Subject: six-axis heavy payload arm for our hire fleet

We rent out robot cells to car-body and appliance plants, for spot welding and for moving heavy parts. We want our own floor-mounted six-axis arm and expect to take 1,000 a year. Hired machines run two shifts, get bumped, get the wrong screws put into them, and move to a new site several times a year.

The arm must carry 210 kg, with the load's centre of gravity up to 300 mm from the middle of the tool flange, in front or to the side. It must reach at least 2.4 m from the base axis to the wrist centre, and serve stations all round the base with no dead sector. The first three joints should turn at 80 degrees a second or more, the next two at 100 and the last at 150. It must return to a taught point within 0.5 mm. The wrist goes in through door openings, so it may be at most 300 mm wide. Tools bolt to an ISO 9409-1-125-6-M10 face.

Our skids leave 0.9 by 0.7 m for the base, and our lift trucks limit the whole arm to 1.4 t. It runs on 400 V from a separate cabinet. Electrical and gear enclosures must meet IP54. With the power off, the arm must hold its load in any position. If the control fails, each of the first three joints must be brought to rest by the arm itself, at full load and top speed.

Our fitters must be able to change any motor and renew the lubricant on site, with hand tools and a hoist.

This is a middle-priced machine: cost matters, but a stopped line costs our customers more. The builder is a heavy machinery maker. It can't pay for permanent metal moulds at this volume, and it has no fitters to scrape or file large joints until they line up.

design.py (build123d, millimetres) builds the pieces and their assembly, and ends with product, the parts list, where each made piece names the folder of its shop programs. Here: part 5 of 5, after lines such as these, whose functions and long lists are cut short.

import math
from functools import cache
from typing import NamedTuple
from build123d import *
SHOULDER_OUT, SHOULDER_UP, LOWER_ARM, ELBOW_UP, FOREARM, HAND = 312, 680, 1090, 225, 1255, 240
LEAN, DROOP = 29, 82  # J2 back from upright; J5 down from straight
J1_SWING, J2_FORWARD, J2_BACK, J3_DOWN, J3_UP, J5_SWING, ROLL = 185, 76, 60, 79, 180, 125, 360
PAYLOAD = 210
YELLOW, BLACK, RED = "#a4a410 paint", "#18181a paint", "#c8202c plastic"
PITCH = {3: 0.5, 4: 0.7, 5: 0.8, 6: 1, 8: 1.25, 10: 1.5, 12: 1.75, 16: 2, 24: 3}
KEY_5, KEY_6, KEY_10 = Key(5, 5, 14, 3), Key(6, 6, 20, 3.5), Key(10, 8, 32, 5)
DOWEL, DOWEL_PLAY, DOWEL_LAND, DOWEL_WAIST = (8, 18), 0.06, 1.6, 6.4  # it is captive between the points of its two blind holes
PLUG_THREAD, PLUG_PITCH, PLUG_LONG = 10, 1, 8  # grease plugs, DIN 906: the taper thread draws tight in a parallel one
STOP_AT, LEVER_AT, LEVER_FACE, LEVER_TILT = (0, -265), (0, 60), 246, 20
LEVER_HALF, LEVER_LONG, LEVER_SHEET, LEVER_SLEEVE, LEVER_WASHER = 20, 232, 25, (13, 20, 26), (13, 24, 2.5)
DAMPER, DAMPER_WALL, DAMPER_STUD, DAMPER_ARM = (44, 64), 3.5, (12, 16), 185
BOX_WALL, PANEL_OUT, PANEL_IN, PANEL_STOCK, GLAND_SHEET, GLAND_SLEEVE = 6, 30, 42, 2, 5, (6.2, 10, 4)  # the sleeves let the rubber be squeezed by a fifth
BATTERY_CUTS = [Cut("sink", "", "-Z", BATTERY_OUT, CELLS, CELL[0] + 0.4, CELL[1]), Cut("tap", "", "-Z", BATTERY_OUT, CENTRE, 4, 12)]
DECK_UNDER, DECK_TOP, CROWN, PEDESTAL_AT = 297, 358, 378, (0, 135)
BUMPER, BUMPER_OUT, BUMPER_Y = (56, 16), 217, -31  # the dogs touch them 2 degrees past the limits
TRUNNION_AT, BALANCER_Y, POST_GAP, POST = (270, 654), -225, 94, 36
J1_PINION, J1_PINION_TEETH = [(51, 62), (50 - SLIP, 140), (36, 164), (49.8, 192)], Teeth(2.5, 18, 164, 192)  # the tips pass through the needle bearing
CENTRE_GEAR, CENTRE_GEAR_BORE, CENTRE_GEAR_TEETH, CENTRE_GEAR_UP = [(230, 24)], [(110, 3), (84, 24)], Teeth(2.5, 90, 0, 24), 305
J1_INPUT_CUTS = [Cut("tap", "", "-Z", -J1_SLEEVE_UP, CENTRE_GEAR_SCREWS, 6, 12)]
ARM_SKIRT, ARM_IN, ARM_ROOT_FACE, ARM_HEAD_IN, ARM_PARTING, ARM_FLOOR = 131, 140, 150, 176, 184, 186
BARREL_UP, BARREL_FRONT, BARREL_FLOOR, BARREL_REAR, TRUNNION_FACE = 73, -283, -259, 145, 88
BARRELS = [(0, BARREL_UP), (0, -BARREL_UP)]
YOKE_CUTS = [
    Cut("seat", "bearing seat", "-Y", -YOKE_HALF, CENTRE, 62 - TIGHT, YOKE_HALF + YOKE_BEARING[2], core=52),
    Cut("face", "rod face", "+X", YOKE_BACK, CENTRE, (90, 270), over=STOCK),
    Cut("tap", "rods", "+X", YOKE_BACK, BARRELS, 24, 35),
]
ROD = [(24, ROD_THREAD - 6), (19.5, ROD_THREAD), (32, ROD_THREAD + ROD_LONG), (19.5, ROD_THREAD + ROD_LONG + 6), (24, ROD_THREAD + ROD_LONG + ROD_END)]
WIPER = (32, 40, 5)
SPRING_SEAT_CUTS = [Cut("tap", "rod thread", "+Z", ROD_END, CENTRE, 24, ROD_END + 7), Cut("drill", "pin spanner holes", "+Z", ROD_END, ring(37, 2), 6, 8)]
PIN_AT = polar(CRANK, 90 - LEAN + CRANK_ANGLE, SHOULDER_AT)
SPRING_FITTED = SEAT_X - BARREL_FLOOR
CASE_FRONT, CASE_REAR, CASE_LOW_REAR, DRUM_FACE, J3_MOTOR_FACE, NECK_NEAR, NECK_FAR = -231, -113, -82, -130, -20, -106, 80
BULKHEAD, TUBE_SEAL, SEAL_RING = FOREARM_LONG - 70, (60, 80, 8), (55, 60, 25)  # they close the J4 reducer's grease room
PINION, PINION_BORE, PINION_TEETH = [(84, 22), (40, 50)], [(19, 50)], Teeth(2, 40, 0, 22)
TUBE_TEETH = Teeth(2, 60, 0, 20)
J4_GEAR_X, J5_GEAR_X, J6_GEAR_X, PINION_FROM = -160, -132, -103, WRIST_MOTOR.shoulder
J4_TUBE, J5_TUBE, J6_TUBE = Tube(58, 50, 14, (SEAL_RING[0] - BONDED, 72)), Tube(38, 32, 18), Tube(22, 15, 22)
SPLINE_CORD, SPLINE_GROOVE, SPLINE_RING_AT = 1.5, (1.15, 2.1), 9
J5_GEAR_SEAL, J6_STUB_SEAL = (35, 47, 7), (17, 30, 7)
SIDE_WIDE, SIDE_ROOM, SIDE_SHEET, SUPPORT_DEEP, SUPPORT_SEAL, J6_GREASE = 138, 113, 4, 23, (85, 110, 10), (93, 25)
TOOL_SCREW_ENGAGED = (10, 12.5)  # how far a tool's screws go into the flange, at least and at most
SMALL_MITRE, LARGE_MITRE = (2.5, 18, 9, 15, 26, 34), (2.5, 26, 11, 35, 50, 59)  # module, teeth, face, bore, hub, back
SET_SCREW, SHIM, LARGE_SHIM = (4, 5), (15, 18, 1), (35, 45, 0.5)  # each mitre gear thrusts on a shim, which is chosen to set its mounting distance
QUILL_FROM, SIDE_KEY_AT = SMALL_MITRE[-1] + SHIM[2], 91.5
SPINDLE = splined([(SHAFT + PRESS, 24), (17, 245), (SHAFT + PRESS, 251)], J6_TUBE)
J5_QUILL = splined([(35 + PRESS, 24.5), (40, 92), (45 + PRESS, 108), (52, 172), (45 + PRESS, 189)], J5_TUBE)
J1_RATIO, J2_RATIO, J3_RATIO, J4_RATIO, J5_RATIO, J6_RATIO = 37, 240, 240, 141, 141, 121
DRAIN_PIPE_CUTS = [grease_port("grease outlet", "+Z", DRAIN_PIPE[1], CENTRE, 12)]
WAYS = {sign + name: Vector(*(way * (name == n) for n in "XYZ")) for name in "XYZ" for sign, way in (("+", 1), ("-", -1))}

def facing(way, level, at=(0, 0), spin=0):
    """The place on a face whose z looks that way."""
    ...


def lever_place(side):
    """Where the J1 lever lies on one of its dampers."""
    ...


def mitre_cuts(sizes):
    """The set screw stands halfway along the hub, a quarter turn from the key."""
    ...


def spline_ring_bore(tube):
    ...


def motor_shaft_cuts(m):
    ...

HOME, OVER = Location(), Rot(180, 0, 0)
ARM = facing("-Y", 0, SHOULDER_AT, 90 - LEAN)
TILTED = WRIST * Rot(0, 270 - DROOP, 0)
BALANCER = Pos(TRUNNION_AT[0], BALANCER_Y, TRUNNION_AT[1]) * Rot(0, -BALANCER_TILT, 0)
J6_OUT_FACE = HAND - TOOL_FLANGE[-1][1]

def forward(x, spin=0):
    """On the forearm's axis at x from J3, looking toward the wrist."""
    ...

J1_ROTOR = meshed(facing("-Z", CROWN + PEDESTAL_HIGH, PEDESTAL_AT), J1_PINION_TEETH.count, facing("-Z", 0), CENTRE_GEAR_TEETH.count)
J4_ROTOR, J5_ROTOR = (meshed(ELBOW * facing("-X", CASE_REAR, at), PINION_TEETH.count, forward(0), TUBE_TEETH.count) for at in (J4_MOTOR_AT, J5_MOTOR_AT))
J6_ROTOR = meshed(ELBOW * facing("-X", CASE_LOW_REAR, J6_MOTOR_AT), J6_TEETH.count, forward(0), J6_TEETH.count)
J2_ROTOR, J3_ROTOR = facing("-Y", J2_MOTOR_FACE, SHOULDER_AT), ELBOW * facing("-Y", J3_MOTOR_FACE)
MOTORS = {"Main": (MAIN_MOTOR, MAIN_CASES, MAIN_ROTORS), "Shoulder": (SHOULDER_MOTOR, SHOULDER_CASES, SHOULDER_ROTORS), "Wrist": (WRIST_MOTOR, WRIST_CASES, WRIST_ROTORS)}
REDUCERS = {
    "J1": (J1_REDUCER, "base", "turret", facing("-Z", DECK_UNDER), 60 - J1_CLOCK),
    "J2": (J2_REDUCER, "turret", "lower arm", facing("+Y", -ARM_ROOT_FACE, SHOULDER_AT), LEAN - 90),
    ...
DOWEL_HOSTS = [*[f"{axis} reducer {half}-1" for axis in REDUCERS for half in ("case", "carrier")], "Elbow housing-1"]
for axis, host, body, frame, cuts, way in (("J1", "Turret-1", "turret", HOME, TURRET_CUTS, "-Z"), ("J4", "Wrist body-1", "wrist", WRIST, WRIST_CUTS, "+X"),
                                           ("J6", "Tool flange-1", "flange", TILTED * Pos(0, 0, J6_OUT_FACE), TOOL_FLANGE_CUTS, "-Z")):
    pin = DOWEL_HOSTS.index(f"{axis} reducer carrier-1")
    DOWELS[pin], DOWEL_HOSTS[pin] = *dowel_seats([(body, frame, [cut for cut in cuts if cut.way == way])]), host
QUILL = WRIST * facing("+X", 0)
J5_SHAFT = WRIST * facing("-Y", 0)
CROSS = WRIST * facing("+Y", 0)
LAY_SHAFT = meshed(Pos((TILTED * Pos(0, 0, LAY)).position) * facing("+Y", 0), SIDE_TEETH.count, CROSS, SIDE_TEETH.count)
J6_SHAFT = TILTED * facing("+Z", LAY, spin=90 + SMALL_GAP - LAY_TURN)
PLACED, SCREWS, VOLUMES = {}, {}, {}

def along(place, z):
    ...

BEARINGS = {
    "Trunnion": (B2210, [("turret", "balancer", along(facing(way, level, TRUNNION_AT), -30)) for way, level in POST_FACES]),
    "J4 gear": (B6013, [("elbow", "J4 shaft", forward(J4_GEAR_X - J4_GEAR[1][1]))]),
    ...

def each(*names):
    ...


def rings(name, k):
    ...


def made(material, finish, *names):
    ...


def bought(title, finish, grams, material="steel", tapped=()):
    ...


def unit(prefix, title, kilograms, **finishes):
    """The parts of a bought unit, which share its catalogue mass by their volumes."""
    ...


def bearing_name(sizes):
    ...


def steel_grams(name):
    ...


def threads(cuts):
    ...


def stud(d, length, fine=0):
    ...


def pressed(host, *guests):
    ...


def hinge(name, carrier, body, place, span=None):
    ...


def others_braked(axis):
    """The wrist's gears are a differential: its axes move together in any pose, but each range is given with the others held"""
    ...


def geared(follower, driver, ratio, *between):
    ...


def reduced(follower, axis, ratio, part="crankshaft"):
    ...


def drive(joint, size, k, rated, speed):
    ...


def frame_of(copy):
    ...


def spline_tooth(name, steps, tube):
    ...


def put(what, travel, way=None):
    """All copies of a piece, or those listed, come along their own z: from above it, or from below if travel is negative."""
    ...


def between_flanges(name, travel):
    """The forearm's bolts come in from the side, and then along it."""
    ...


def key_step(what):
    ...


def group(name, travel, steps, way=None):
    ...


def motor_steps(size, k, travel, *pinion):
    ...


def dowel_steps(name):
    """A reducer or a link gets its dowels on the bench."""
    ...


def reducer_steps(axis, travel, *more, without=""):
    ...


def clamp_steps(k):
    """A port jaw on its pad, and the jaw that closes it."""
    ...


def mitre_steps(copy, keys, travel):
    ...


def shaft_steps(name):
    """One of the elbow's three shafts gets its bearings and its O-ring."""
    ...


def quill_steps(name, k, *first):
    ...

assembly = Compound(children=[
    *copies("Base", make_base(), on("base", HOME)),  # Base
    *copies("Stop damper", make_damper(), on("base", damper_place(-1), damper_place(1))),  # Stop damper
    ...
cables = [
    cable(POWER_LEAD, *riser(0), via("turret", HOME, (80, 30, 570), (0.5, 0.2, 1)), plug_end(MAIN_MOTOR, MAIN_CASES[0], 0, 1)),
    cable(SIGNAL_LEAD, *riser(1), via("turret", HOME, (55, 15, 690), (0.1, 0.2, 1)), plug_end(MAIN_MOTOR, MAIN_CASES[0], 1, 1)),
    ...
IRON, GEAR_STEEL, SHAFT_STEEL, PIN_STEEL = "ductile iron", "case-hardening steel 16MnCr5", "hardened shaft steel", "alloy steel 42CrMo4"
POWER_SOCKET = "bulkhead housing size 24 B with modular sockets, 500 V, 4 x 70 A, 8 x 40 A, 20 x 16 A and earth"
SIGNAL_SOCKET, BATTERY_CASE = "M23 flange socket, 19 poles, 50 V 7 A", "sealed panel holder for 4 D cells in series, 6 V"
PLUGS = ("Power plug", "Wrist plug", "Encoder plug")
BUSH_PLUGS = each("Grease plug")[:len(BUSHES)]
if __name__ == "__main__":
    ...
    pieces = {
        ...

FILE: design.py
        **made(GEAR_STEEL, "steel", "J1 pinion", "Centre gear", "Wrist pinion", "J6 pinion", "J6 wheel", "J6 stub", "J4 gear", "J5 gear", "Side gear"),
        **made(SHAFT_STEEL, "steel", "Rod", "Cross shaft"),
        **made(PIN_STEEL, "steel", "J6 spindle"),
        **made(GEAR_STEEL, "blackened steel", "Crank pin"),
        **made(PIN_STEEL, "blackened steel", "J5 quill", "J4 tube", "J5 tube", "J6 tube"),
        **made(PIN_STEEL, YELLOW, "Trunnion pin"),
        **made("steel C45", BLACK, "Stop post"),
        "Elbow stop post": {"folder": "stop_post", "material": "steel C45", "finish": YELLOW},
        **made("structural steel S355", BLACK, "Stop lever"),
        **made("steel C45", "blackened steel", "Cable pipe", "Spring seat", "Cross quill", "Lay quill", "Tool flange"),
        **made("mild steel S235", YELLOW, "End plate", "Arm cover", "Cable bracket", "Junction plate"),
        **made("aluminium A356", BLACK, "Connector box"),
        **made("aluminium 7075-T6", YELLOW, "Round cover"),
        **made("aluminium 6061-T6", YELLOW, "Side cover", "Clamp jaw", "Port jaw"),
        **made("aluminium 6061-T6", "aluminium", "Duct jaw", "Duct strap"),
        **made("rubber NBR", "black rubber", "Gland plate", "Pipe plug"),
        **made("phosphor bronze", YELLOW, "Bush"),
        **made("spring steel", "blackened steel", "Outer spring", "Middle spring", "Inner spring"),
        **made("FR4", "green plastic", "Battery board"),
        **unit("Main motor", "AC servo motor 5.5 kW 400 V 30 N m 4000 rpm with 90 V 35 N m spring brake and absolute encoder", 2 * 29, case=BLACK, brake=BLACK, encoder=RED),
        **unit("Shoulder motor", "AC servo motor 10 kW 400 V 53 N m 4000 rpm with 90 V 70 N m spring brake and absolute encoder", 44, case=BLACK, brake=BLACK, encoder=RED),
        **unit("Wrist motor", "AC servo motor 2.5 kW 400 V 8 N m 5000 rpm with 90 V 10 N m spring brake and absolute encoder", 3 * 9, case=BLACK, brake=BLACK, encoder="black plastic"),
        **unit("J1 reducer", f"hollow cycloidal reducer 420, ratio {J1_RATIO}, 4900 N m, tilt 22000 N m", 80, case=BLACK, carrier="blackened steel"),
        **unit("J2 reducer", f"cycloidal reducer 368, ratio {J2_RATIO}, 7800 N m at 15 rpm, 10800 N m at 5 rpm, 19500 N m peak, tilt 17000 N m", 96, case=YELLOW),
        **unit("J3 reducer", f"cycloidal reducer 295, ratio {J3_RATIO}, 4050 N m at 15 rpm, 5600 N m at 5 rpm, 10100 N m peak, tilt 7000 N m", 48, case=BLACK),
        **unit("J4 reducer", f"hollow cycloidal reducer 232 with sealed input bearings, ratio {J4_RATIO}, 1600 N m, tilt 4000 N m", 22, case=YELLOW),
        **unit("J5 reducer", f"cycloidal reducer 226, ratio {J5_RATIO}, 1400 N m, tilt 3400 N m", 16),
        **unit("J6 reducer", f"cycloidal reducer 172, ratio {J6_RATIO}, 780 N m, tilt 2300 N m", 9, case=YELLOW),
        **{f"{name} bearing {which} ring": {"bought": bearing_name(sizes), "finish": "steel", "material": "steel", "grams": steel_grams(f"{name} bearing {which} ring")}
           for name, (sizes, _) in BEARINGS.items() for which in ("inner", "outer")},
        **{name: bought(f"parallel key DIN 6885 A {key.width}x{key.height}x{key.length}", "steel", steel_grams(name))
           for name in PLACED if name.endswith(" key") for key in [MOTORS[name.split()[0]][0].key if "motor" in name else KEY_5]},
        **SCREWS,
        "Large mitre gear": bought("carburised and lapped mitre gear, module 2.5, 26 teeth, bore 35", "steel", steel_grams("Large mitre gear"), "steel", threads(mitre_cuts(LARGE_MITRE))),
        "Small mitre gear": bought("carburised and lapped mitre gear, module 2.5, 18 teeth, bore 15", "steel", steel_grams("Small mitre gear"), "steel", threads(mitre_cuts(SMALL_MITRE))),
        "Set screw": {"bought": "ISO4026 M{}x{}".format(*SET_SCREW), "finish": "blackened steel"},
        "Shim": bought("shim ring {}x{}x{}".format(*SHIM), "steel", 0.6),
        "Large shim": bought("shim ring DIN 988 {}x{}x{}".format(*LARGE_SHIM), "steel", 2.5),
        **{f"{axis} spline O ring": {"bought": f"ORING {spline_ring_bore(tube)}x{SPLINE_CORD}", "finish": "black rubber", "material": "rubber FKM"}
           for axis, tube in (("J4", J4_TUBE), ("J5", J5_TUBE), ("J6", J6_TUBE))},
        "End washer": bought("countersunk shaft end washer GN 184-32", "blackened steel", steel_grams("End washer")),
        "Circlip": {**bought("circlip DIN 471 15x1", "blackened steel", 1, "spring steel"), "flexible": True},
        "Dowel": bought("hardened diamond locating pin {}x{}, shank m6, head d9".format(*DOWEL), "steel", steel_grams("Dowel")),
        "Lever washer": {"bought": "ISO7089 M12", "finish": "blackened steel"},
        "Lever sleeve": bought("spacer sleeve {}x{}x{}".format(*LEVER_SLEEVE), "zinc steel", steel_grams("Lever sleeve")),
        "Grease plug": bought("hexagon socket taper plug DIN 906 M10x1", YELLOW, steel_grams("Grease plug"), "steel", [stud(PLUG_THREAD, PLUG_LONG, PLUG_PITCH)]),
        "Drain pipe": bought("grease line extension M10x1, 56 long", "blackened steel", steel_grams("Drain pipe"), "steel", [stud(PLUG_THREAD, PLUG_LONG, PLUG_PITCH), *threads(DRAIN_PIPE_CUTS)]),
        "Seal ring": bought("hardened and ground inner ring IR {}x{}x{}".format(*SEAL_RING), "steel", steel_grams("Seal ring")),
        **{name: bought("shaft seal DIN 3760 A {}x{}x{}".format(*sizes), "black rubber", grams, "rubber FKM")
           for name, sizes, grams in (("Tube seal", TUBE_SEAL, 28), ("J4 gear seal", TUBE_SEAL, 28), ("J5 gear seal", J5_GEAR_SEAL, 10), ("J6 stub seal", J6_STUB_SEAL, 6))},
        "Wiper": bought("rod wiper seal {}x{}x{}".format(*WIPER), "black rubber", 4, "rubber NBR"),
        "Yoke bearing": bought("sealed needle roller bearing RNA4908-2RS 48x62x22", "steel", 140),
        "Pinion bearing": bought("drawn cup needle roller bearing with one lip seal HK5022-RS 50x58x22", "steel", 76),
        "Support seal": bought("shaft seal DIN 3760 A {}x{}x{}".format(*SUPPORT_SEAL), "black rubber", 55, "rubber NBR"),
        "Gland sleeve": bought("spacer sleeve {}x{}x{}".format(*GLAND_SLEEVE), "zinc steel", 2),
        "Earth lug": bought("ring cable lug DIN 46234 M6 for the protective earth", "zinc steel", 2, "copper"),
        "Power socket": bought(POWER_SOCKET, "dark grey paint", 420, "aluminium"),
        "Signal socket": bought(SIGNAL_SOCKET, "zinc steel", 45, "zinc"),
        "Battery case": bought(BATTERY_CASE, "black plastic", 130, "ABS", threads(BATTERY_CUTS)),
        "Battery lid": bought(BATTERY_CASE, "black plastic", 25, "ABS"),
        **{f"{name} gasket": bought(title, "black rubber", grams, "rubber NBR")
           for name, title, grams in (("Power socket", POWER_SOCKET, 1.4), ("Signal socket", SIGNAL_SOCKET, 0.2), ("Battery case", BATTERY_CASE, 1.4))},
        "Backup cell": bought("alkaline cell LR20 1.5 V", "steel", 140),
        "Breakout boot": bought("adhesive-lined heat-shrink breakout boot with 4 fingers", "black rubber", 30, "rubber EPDM"),
        "Boot clip": bought("cable clip DIN 3016 42x15", "zinc steel", steel_grams("Boot clip")),
        "Power plug": bought("angled keyed M40 servo power plug, 6 poles, 630 V 70 A", "black plastic", 260, "PA6"),
        "Wrist plug": bought("angled keyed M23 servo power plug, 6 poles, 630 V 28 A", "black plastic", 70, "PA6"),
        "Encoder plug": bought("angled keyed encoder plug, 10 poles", "black plastic", 40, "PA6"),
        "Grommet": bought("split rubber grommet 60 for two cables", "black rubber", 55, "rubber NBR"),
        "Bumper": bought("urethane bumper {} x {} with M8 stud".format(*BUMPER), "black rubber", 80, "TPU", [stud(8, 12)]),
        "Stop damper": bought("single-use crush damper {} x {} with M12 stud, 135 kN over 42 mm".format(*DAMPER), BLACK, steel_grams("Stop damper"), "steel", [stud(*DAMPER_STUD)]),
    }
    for axis, (r, *_) in REDUCERS.items():
        pieces[f"{axis} reducer case"]["threads"] = threads(r.case_cuts)
        pieces[f"{axis} reducer carrier"]["threads"] = threads(r.carrier_cuts)
    for size, (m, *_) in MOTORS.items():
        pieces[f"{size} motor rotor"]["threads"] = threads(motor_shaft_cuts(m))
    pieces["J1 reducer input"]["threads"] = threads(J1_INPUT_CUTS)
    pieces["Spring seat"]["threads"] = threads(SPRING_SEAT_CUTS)
    pieces["Yoke"]["threads"] = threads(YOKE_CUTS)
    pieces["Rod"]["threads"] = [{"male": True, "d": 24, "pitch": PITCH[24], "from": [0, 0, a], "to": [0, 0, b]} for a, b in ((0, ROD[0][1]), (ROD[-1][1], ROD[-2][1]))]

    product = {
        "name": "Six-axis heavy payload arm, 210 kg",
        "yearly": 1000,
        "pieces": pieces,
        "bodies": {body: [f"{name}-{k}" for name, seats in PLACED.items() for k, seat in enumerate(seats, 1) if seat[0] == body]
                   for body in dict.fromkeys(seat[0] for seats in PLACED.values() for seat in seats)},
        "joins": [
            *pressed("Cable pipe-1", *each("Pipe plug")),
            *pressed("Lower arm-1", *each("Grommet")),
            *pressed("Balancer housing-1", *each("Bush")),
            *[[wiper, bush, "press"] for wiper, bush in zip(each("Wiper"), each("Bush"))],
            *[[boot, clip, "clamp"] for boot, clip in zip(each("Breakout boot"), each("Boot clip"))],
            *[[pin, host, "press"] for pin, host in zip(each("Dowel"), DOWEL_HOSTS)],
            *pressed("Forearm-1", "Tube seal-1", "J4 gear seal-1"),
            ["Seal ring-1", "J4 tube-1", "glue"],
            *pressed("Yoke-1", *each("Yoke bearing")),
            *pressed("Pedestal-1", "Pinion bearing-1"),
            *pressed("Tilting housing-1", "Support seal-1"),
            *pressed("Turret-1", *each("Trunnion bearing outer ring")),
            *[join for name, housing, held, shaft in (
                ("J4 gear", "Forearm-1", "press", "J4 gear-1"), ("J5 gear", "J4 gear-1", "glue", "J5 gear-1"), ("J6 stub", "J5 gear-1", "glue", "J6 stub-1"),
                ("J4 front", "Forearm-1", "glue", "J4 gear-1"), ("J5 front", "J4 gear-1", "glue", "J5 gear-1"), ("J6 front", "J5 gear-1", "glue", "J6 stub-1"),
                ("Neck", "Wrist body-1", "glue", "J5 quill-1"), ("Mitre", "J5 quill-1", "glue", "J6 spindle-1"), ("Spindle", "J5 quill-1", "glue", "J6 spindle-1"),
                ("Cross", "Cross quill-1", "glue", "Cross shaft-1"), ("Lay", "Lay quill-1", "glue", "Cross shaft-2"), ("Support", "Tilting housing-1", "press", "Cross quill-1"))
              for join in [[outer, housing, held] for outer in each(f"{name} bearing outer ring")] + pressed(shaft, *each(f"{name} bearing inner ring"))],
            *pressed("J4 gear-1", "J5 gear seal-1"),
            *pressed("J5 gear-1", "J6 stub seal-1"),
            *pressed("Round cover-1", "J5 reducer tail bearing-1"),
            *[[f"Circlip-{k}", f"Cross shaft-{k}", "snap"] for k in (1, 2)],
            *pressed("J6 stub-1", "J6 wheel-1", *each("Stub key")),
            *pressed("J5 quill-1", *each("Quill key")),
            *pressed("J6 spindle-1", *each("Spindle key")),
            *pressed("Cross shaft-1", "Cross key-1", "Cross key-2"),
            *pressed("Cross shaft-2", "Cross key-3", "Cross key-4"),
            # each plug is locked by its coupling nut
            *[[plug, motor, "press"] for plug, motor in zip(each(*PLUGS), each(*[f"{size} motor {part}" for part in ("case", "encoder") for size in MOTORS]))],
        ],

        "joints": [
            hinge("J1", "base", "turret", HOME, [-J1_SWING, J1_SWING]),
            hinge("J2", "turret", "lower arm", along(ARM, ARM_ROOT_FACE - 60), [LEAN - J2_BACK, LEAN + J2_FORWARD]),
            hinge("J3", "lower arm", "elbow", along(REDUCERS["J3"][3], 60), [LEAN - J3_DOWN, LEAN + J3_UP]),  # with J2, over 360 against the horizon
            hinge("J4", "elbow", "wrist", along(REDUCERS["J4"][3], 50), [-ROLL, ROLL]) | others_braked("J4"),
            hinge("J5", "wrist", "hand", CROSS, [DROOP - J5_SWING, DROOP + J5_SWING]) | others_braked("J5"),
            hinge("J6", "hand", "flange", along(TILTED, J6_OUT_FACE - 30), [-ROLL, ROLL]) | others_braked("J6"),
            hinge("stop lever", "base", "stop lever", along(lever_place(1), LEVER_SLEEVE[2] / 2), [-2 * LEVER_TILT, 0]),
            hinge("trunnion", "turret", "balancer", BALANCER * facing("+Y", 0), [-12, 23]),  # this and the stroke are what J2's crank gives them
            {**hinge("stroke", "balancer", "rods", BALANCER * facing("-X", BARREL_FRONT, BARRELS[0]), [-5, 197]), "type": "slide"},
            *[hinge(name, carrier, name, place) for name, carrier, place in (
                ("centre gear", "turret", Pos(0, 0, DECK_UNDER - 50)), ("J1 rotor", "turret", J1_ROTOR * OVER), ("J2 rotor", "turret", J2_ROTOR), ("J3 rotor", "elbow", J3_ROTOR),
                ("J4 shaft", "elbow", forward(CASE_FRONT)), ("J4 rotor", "elbow", J4_ROTOR),
                ("J5 input", "wrist", along(J5_SHAFT, 80)), ("J5 shaft", "wrist", along(QUILL, 170) * OVER), ("J5 gear", "elbow", forward(J4_GEAR_X)), ("J5 rotor", "elbow", J5_ROTOR),
                ("J6 input", "hand", along(J6_SHAFT, 80)), ("lay shaft", "hand", along(LAY_SHAFT, 60)), ("side gear", "hand", along(CROSS, SIDE_KEY_AT)),
                ("cross shaft", "wrist", along(CROSS, 60)), ("J6 shaft", "wrist", along(QUILL, 170) * OVER), ("J6 gear", "elbow", forward(J5_GEAR_X)), ("J6 rotor", "elbow", J6_ROTOR))],
        ],
        "stops": [{"joint": "stop lever", "at": end, "between": ["Stop lever-1", damper]} for end, damper in zip((-2 * LEVER_TILT, 0), each("Stop damper"))],
        "followers": [{"joint": "stop lever", "between": ["Stop lever-1", "Stop post-1"], "pushed": True}],
        "loops": [
            {"between": ["rods", "lower arm"], "at": [PIN_AT[0], BALANCER_Y, PIN_AT[1]], "axis": [0, 1, 0]},
            *[{"between": bodies, "at": frame.origin, "axis": frame.z_dir} for frame, bodies in (
                (frame_of("Cross key-2"), ["side gear", "cross shaft"]),
                (spline_tooth("J6 spindle", SPINDLE, J6_TUBE), ["J6 gear", "J6 shaft"]), (spline_tooth("J5 quill", J5_QUILL, J5_TUBE), ["J5 gear", "J5 shaft"]))],
        ],
        "couples": [
            reduced("centre gear", "J1", J1_RATIO),
            geared("J1 rotor", "centre gear", -CENTRE_GEAR_TEETH.count / J1_PINION_TEETH.count, "J1 pinion-1", "Centre gear-1"),
            reduced("J2 rotor", "J2", J2_RATIO),
            reduced("J3 rotor", "J3", J3_RATIO),
            reduced("J4 shaft", "J4", -J4_RATIO),
            geared("J4 rotor", "J4 shaft", -TUBE_TEETH.count / PINION_TEETH.count, "Wrist pinion-1", "J4 gear-1"),
            reduced("J5 input", "J5", J5_RATIO, "tail bearing"),
            geared("J5 shaft", "J5 input", 1, "Large mitre gear-1", "Large mitre gear-2"),
            geared("J5 rotor", "J5 gear", -TUBE_TEETH.count / PINION_TEETH.count, "Wrist pinion-2", "J5 gear-1"),
            reduced("J6 input", "J6", J6_RATIO),
            geared("lay shaft", "J6 input", -1, "Small mitre gear-3", "Small mitre gear-4"),
            geared("side gear", "lay shaft", -1, "Side gear-1", "Side gear-2"),
            geared("J6 shaft", "cross shaft", 1, "Small mitre gear-1", "Small mitre gear-2"),
            geared("J6 rotor", "J6 gear", -1, "J6 pinion-1", "J6 wheel-1"),
        ],
        # rated: the motor's torque x ratio x 0.85 (0.82 through mitre gears), or the reducer's if lower; that of J2 and J3 holds at a working cycle's mean
        # speed of 5 rpm. peak: at the amplifier's current limit. speed: the top speed. Standing, with the payload on the flange (and 300 mm out from it):
        #   J2 reaching forward 10,800 less the balancer's 3,200 = 7,600 (8,200) N m; reaching back over the top 10,100 less 1,200 = 8,900 (9,500); its brake holds 16,800
        #   J3 4,600 (5,200) N m; its brake holds 8,400
        "drives": [
            drive("J1", "Main", 1, 4700, 80),
            drive("J2", "Shoulder", 1, 10800, 90),
            drive("J3", "Main", 2, 5600, 95),
            drive("J4", "Wrist", 1, 1430, 120),
            {**drive("J5", "Wrist", 2, 1380, 120), "with": "J4"},
            {**drive("J6", "Wrist", 3, 780, 190), "with": "J5"},  # its motor turns with J4 as well
        ],
        "tools": [{"on": "Tool flange-1", "at": along(TILTED, HAND).position, "payload_kg": PAYLOAD, "screw_engagement_mm": TOOL_SCREW_ENGAGED}],
        "springs": [{"copy": f"{name}-{k}", "from": ["balancer", place.position], "to": ["rods", along(place, SPRING_FITTED).position]}
                    for name in ("Outer spring", "Middle spring", "Inner spring") for k, (_, place) in enumerate(PLACED[name], 1)],
        "cables": cables,
        "order": [
            {"put": ["Base-1"]},
            *[put([damper], 20) for damper in each("Stop damper")], put("Lever sleeve", 30), put("Stop lever", 30), put("Lever washer", 10), put("Lever screw", 50),
            put("Duct jaw", -100), put("Duct strap", 100), put("Duct screw", 70),
            put("Gland plate", -20), put("Gland sleeve", -20), put(["Earth lug-1"], 20), put("Base earth screw", 30),
            *group("box", -140, [
                {"put": ["Connector box-1"]}, *[put(each(name, f"{name} gasket"), -90) for name in ("Power socket", "Signal socket", "Battery case")],
                put("Panel screw", 40), put("Signal socket screw", 40), put(["Earth lug-2"], 70), put("Box earth screw", 80), put("Battery board", 70), put("Board screw", 70)]),
            put("Box screw", 130), put("Backup cell", -90), put("Battery lid", 30), put("Battery lid screw", 40),
            *reducer_steps("J1", -120), put("J1 case bolt", 70), put("Drain pipe", 80), put("Centre gear", 20), put("Centre gear screw", 40),
            *group("turret", 60, [{"put": ["Turret-1"]}, *dowel_steps("Turret"), put("Stop post", 50), put(["Stop screw-1"], 110)]),
            put("J1 carrier bolt", 120), put("Cable pipe", -240), put("Pipe screw", 30), *[put([plug], 20) for plug in each("Pipe plug")],
            *group("pedestal", -20, [{"put": ["Pedestal-1"]}, put("Pinion bearing", 30)]), put("Pedestal bolt", 150),
            put(["Bumper-1"], 20), put(["Bumper-2"], 20),
            *group("bracket", -20, [{"put": ["Cable bracket-1"]}, *[put([jaw], 20, WAYS["-Y"]) for jaw in each("Clamp jaw")[:2]], put("Clamp screw", 70)]), put("Bracket screw", 30),
            *motor_steps("Main", 1, 220, put("J1 pinion", 60), put("J1 draw bolt", 180)),
            *reducer_steps("J2", -120, without="input"), put("J2 case bolt", 90),
            *motor_steps("Shoulder", 1, 100, put("J2 reducer input", 60), put(["Input draw bolt-1"], 60)),
            put("Lower arm", 150), put("J2 carrier bolt", 190), put("Grommet", -30), *clamp_steps(1), *clamp_steps(2),
            put(rings("Trunnion", 1), 40), put(rings("Trunnion", 2), 40),
            *group("balancer", 400, [
                {"put": ["Balancer housing-1"]}, put("Bush", -190), put("Wiper", -10), put(BUSH_PLUGS, 20),
                *group("yoke", 60, [{"put": ["Yoke-1"]}, put(["Yoke bearing-1"], -60), put(["Yoke bearing-2"], -60)], way=-Plane(BALANCER).x_dir),
                put("Rod", 520), put("Outer spring", 420), put("Middle spring", 420), put("Inner spring", 420), put("Spring seat", 80), put("End plate", 20), put("End plate screw", 50)],
                way=Plane(BALANCER).x_dir),
            *[put([f"{name}-{k}"], travel) for k in (1, 2) for name, travel in (("Trunnion pin", -80), ("Trunnion screw", 100))],
            put("Crank pin", -150), put("Crank pin screw", 170),
            *group("elbow", 100, [
                {"put": ["Elbow housing-1"]}, *dowel_steps("Elbow housing"), put("Elbow stop post", 50), put(["Stop screw-2"], 110),
                *reducer_steps("J3", -70, without="input"), put("J3 case bolt", 60)], way=WAYS["+Y"]),
            put("J3 carrier bolt", 120),
            put("Junction plate", -20),
            *[step for k in (1, 2) for step in group(f"boot {k}", 20, [{"put": [f"Boot clip-{k}"]}, put([f"Breakout boot-{k}"], 70)])], put("Junction screw", 50),
            *motor_steps("Main", 2, 100, put("J3 reducer input", 60), put(["Input draw bolt-2"], 60)), *clamp_steps(3),
            *group("forearm", 150, [
                {"put": ["Forearm-1"]}, put("J4 gear seal", -100),
                *group("J4 gear", -160, [
                    *shaft_steps("J4 gear"), put("J5 gear seal", -110),
                    *group("J5 gear", -160, [
                        *shaft_steps("J5 gear"), put("J6 stub seal", -100),
                        *group("J6 stub", -150, [*shaft_steps("J6 stub"), key_step("Stub key"), put("J6 wheel", -40)])])])]),
            *between_flanges("Forearm bolt", 70),
            *motor_steps("Wrist", 3, 60, put("J6 pinion", 40), put(["End washer-3"], 10), put("J6 pinion screw", 20)),
            *motor_steps("Wrist", 2, 80, put(["Wrist pinion-2"], 40), put(["End washer-2"], 10), put(["Pinion screw-2"], 45)),
            *motor_steps("Wrist", 1, 80, put(["Wrist pinion-1"], -40), put(["End washer-1"], 10), put(["Pinion screw-1"], 45)),
            put("J6 tube", 780), put("J5 tube", 780), *group("outer tube", 780, [{"put": ["J4 tube-1"]}, put("Seal ring", 80)]), put("Tube seal", 90),
            *group("wrist", 120, [
                {"put": ["Wrist body-1"]}, *dowel_steps("Wrist body"),
                *group("quill", 230, [
                    {"put": ["J5 quill-1"]}, put(rings("Neck", 1), -120), put(rings("Neck", 2), 70),
                    *mitre_steps("Large mitre gear-1", "Quill key", -40), *group("spindle", -300, [{"put": ["J6 spindle-1"]}, put(rings("Mitre", 1), -30), *mitre_steps("Small mitre gear-1", "Spindle key", -30)]),
                    put(rings("Spindle", 1), 70), put(["J5 spline O ring-2"], -90), put(["J6 spline O ring-2"], -45)]),
                *reducer_steps("J4", 110, put(["J4 spline O ring-2"], -45)), put("J4 carrier bolt", 130),
                put("Tilting housing", 220),
                *reducer_steps("J5", 130, *mitre_steps("Large mitre gear-2", "J5 input key", -50), without="tail bearing"),
                put("J5 carrier bolt", 120), *group("round cover", 30, [{"put": ["Round cover-1"]}, put("J5 reducer tail bearing", -30)]), put("J5 case bolt", 90),
                # the support bearing is pressed on the bare quill by its inner ring, and with the quill into the housing by its outer ring
                put("Support seal", 60), *quill_steps("Cross", 1, put(rings("Support", 1), 20)), *quill_steps("Lay", 2),
                put(["Side gear-1"], 30), put(["Side gear-2"], 30), put("Circlip", 10), put("Side cover", -20), put("Side cover screw", 30),
                *reducer_steps("J6", -80, *mitre_steps("Small mitre gear-4", "J6 input key", -30)),
                put("J6 case bolt", 80), *group("tool flange", 20, [{"put": ["Tool flange-1"]}, *dowel_steps("Tool flange")]), put("Flange bolt", 40)], way=WAYS["-X"]),
            *between_flanges("J4 case bolt", 45),
            put("Arm cover", 20), put("Arm cover screw", 20), *[put([plug], 20) for plug in each("Grease plug") if plug not in BUSH_PLUGS],
            *[put([plug], 12) for plug in each(*PLUGS)],
        ],
        "show": [
            {"move": {"J1": 35, "J2": 65, "J3": 35, "J4": 0, "J5": 22, "J6": 0}, "seconds": 1.5},
            {"move": {"J1": -40, "J2": 25, "J3": 50, "J4": 90, "J5": 82, "J6": 120}, "seconds": 1.5},
            {"move": {"J1": -110, "J2": 75, "J3": 70, "J4": 180, "J5": 150, "J6": 270}, "seconds": 1.5},
            {"move": {"J1": 0, "J2": 0, "J3": 0, "J4": 0, "J5": 0, "J6": 0}, "seconds": 2},
        ],
        "stands": False,
        "mounted": ["Base-1"],
        # IP54 holds for the connector box, the motors and the gear cases; the base and the lower arm are open cable ducts
        "spec": {"grams": 1240000, "volts": 400, "ip": 54, "mates": [["Tool flange-1", "PCD 125"]], "loads": [{"on": "Tool flange-1", "newtons": round(PAYLOAD * 9.81), "way": [0, 0, -1]}]},
    }
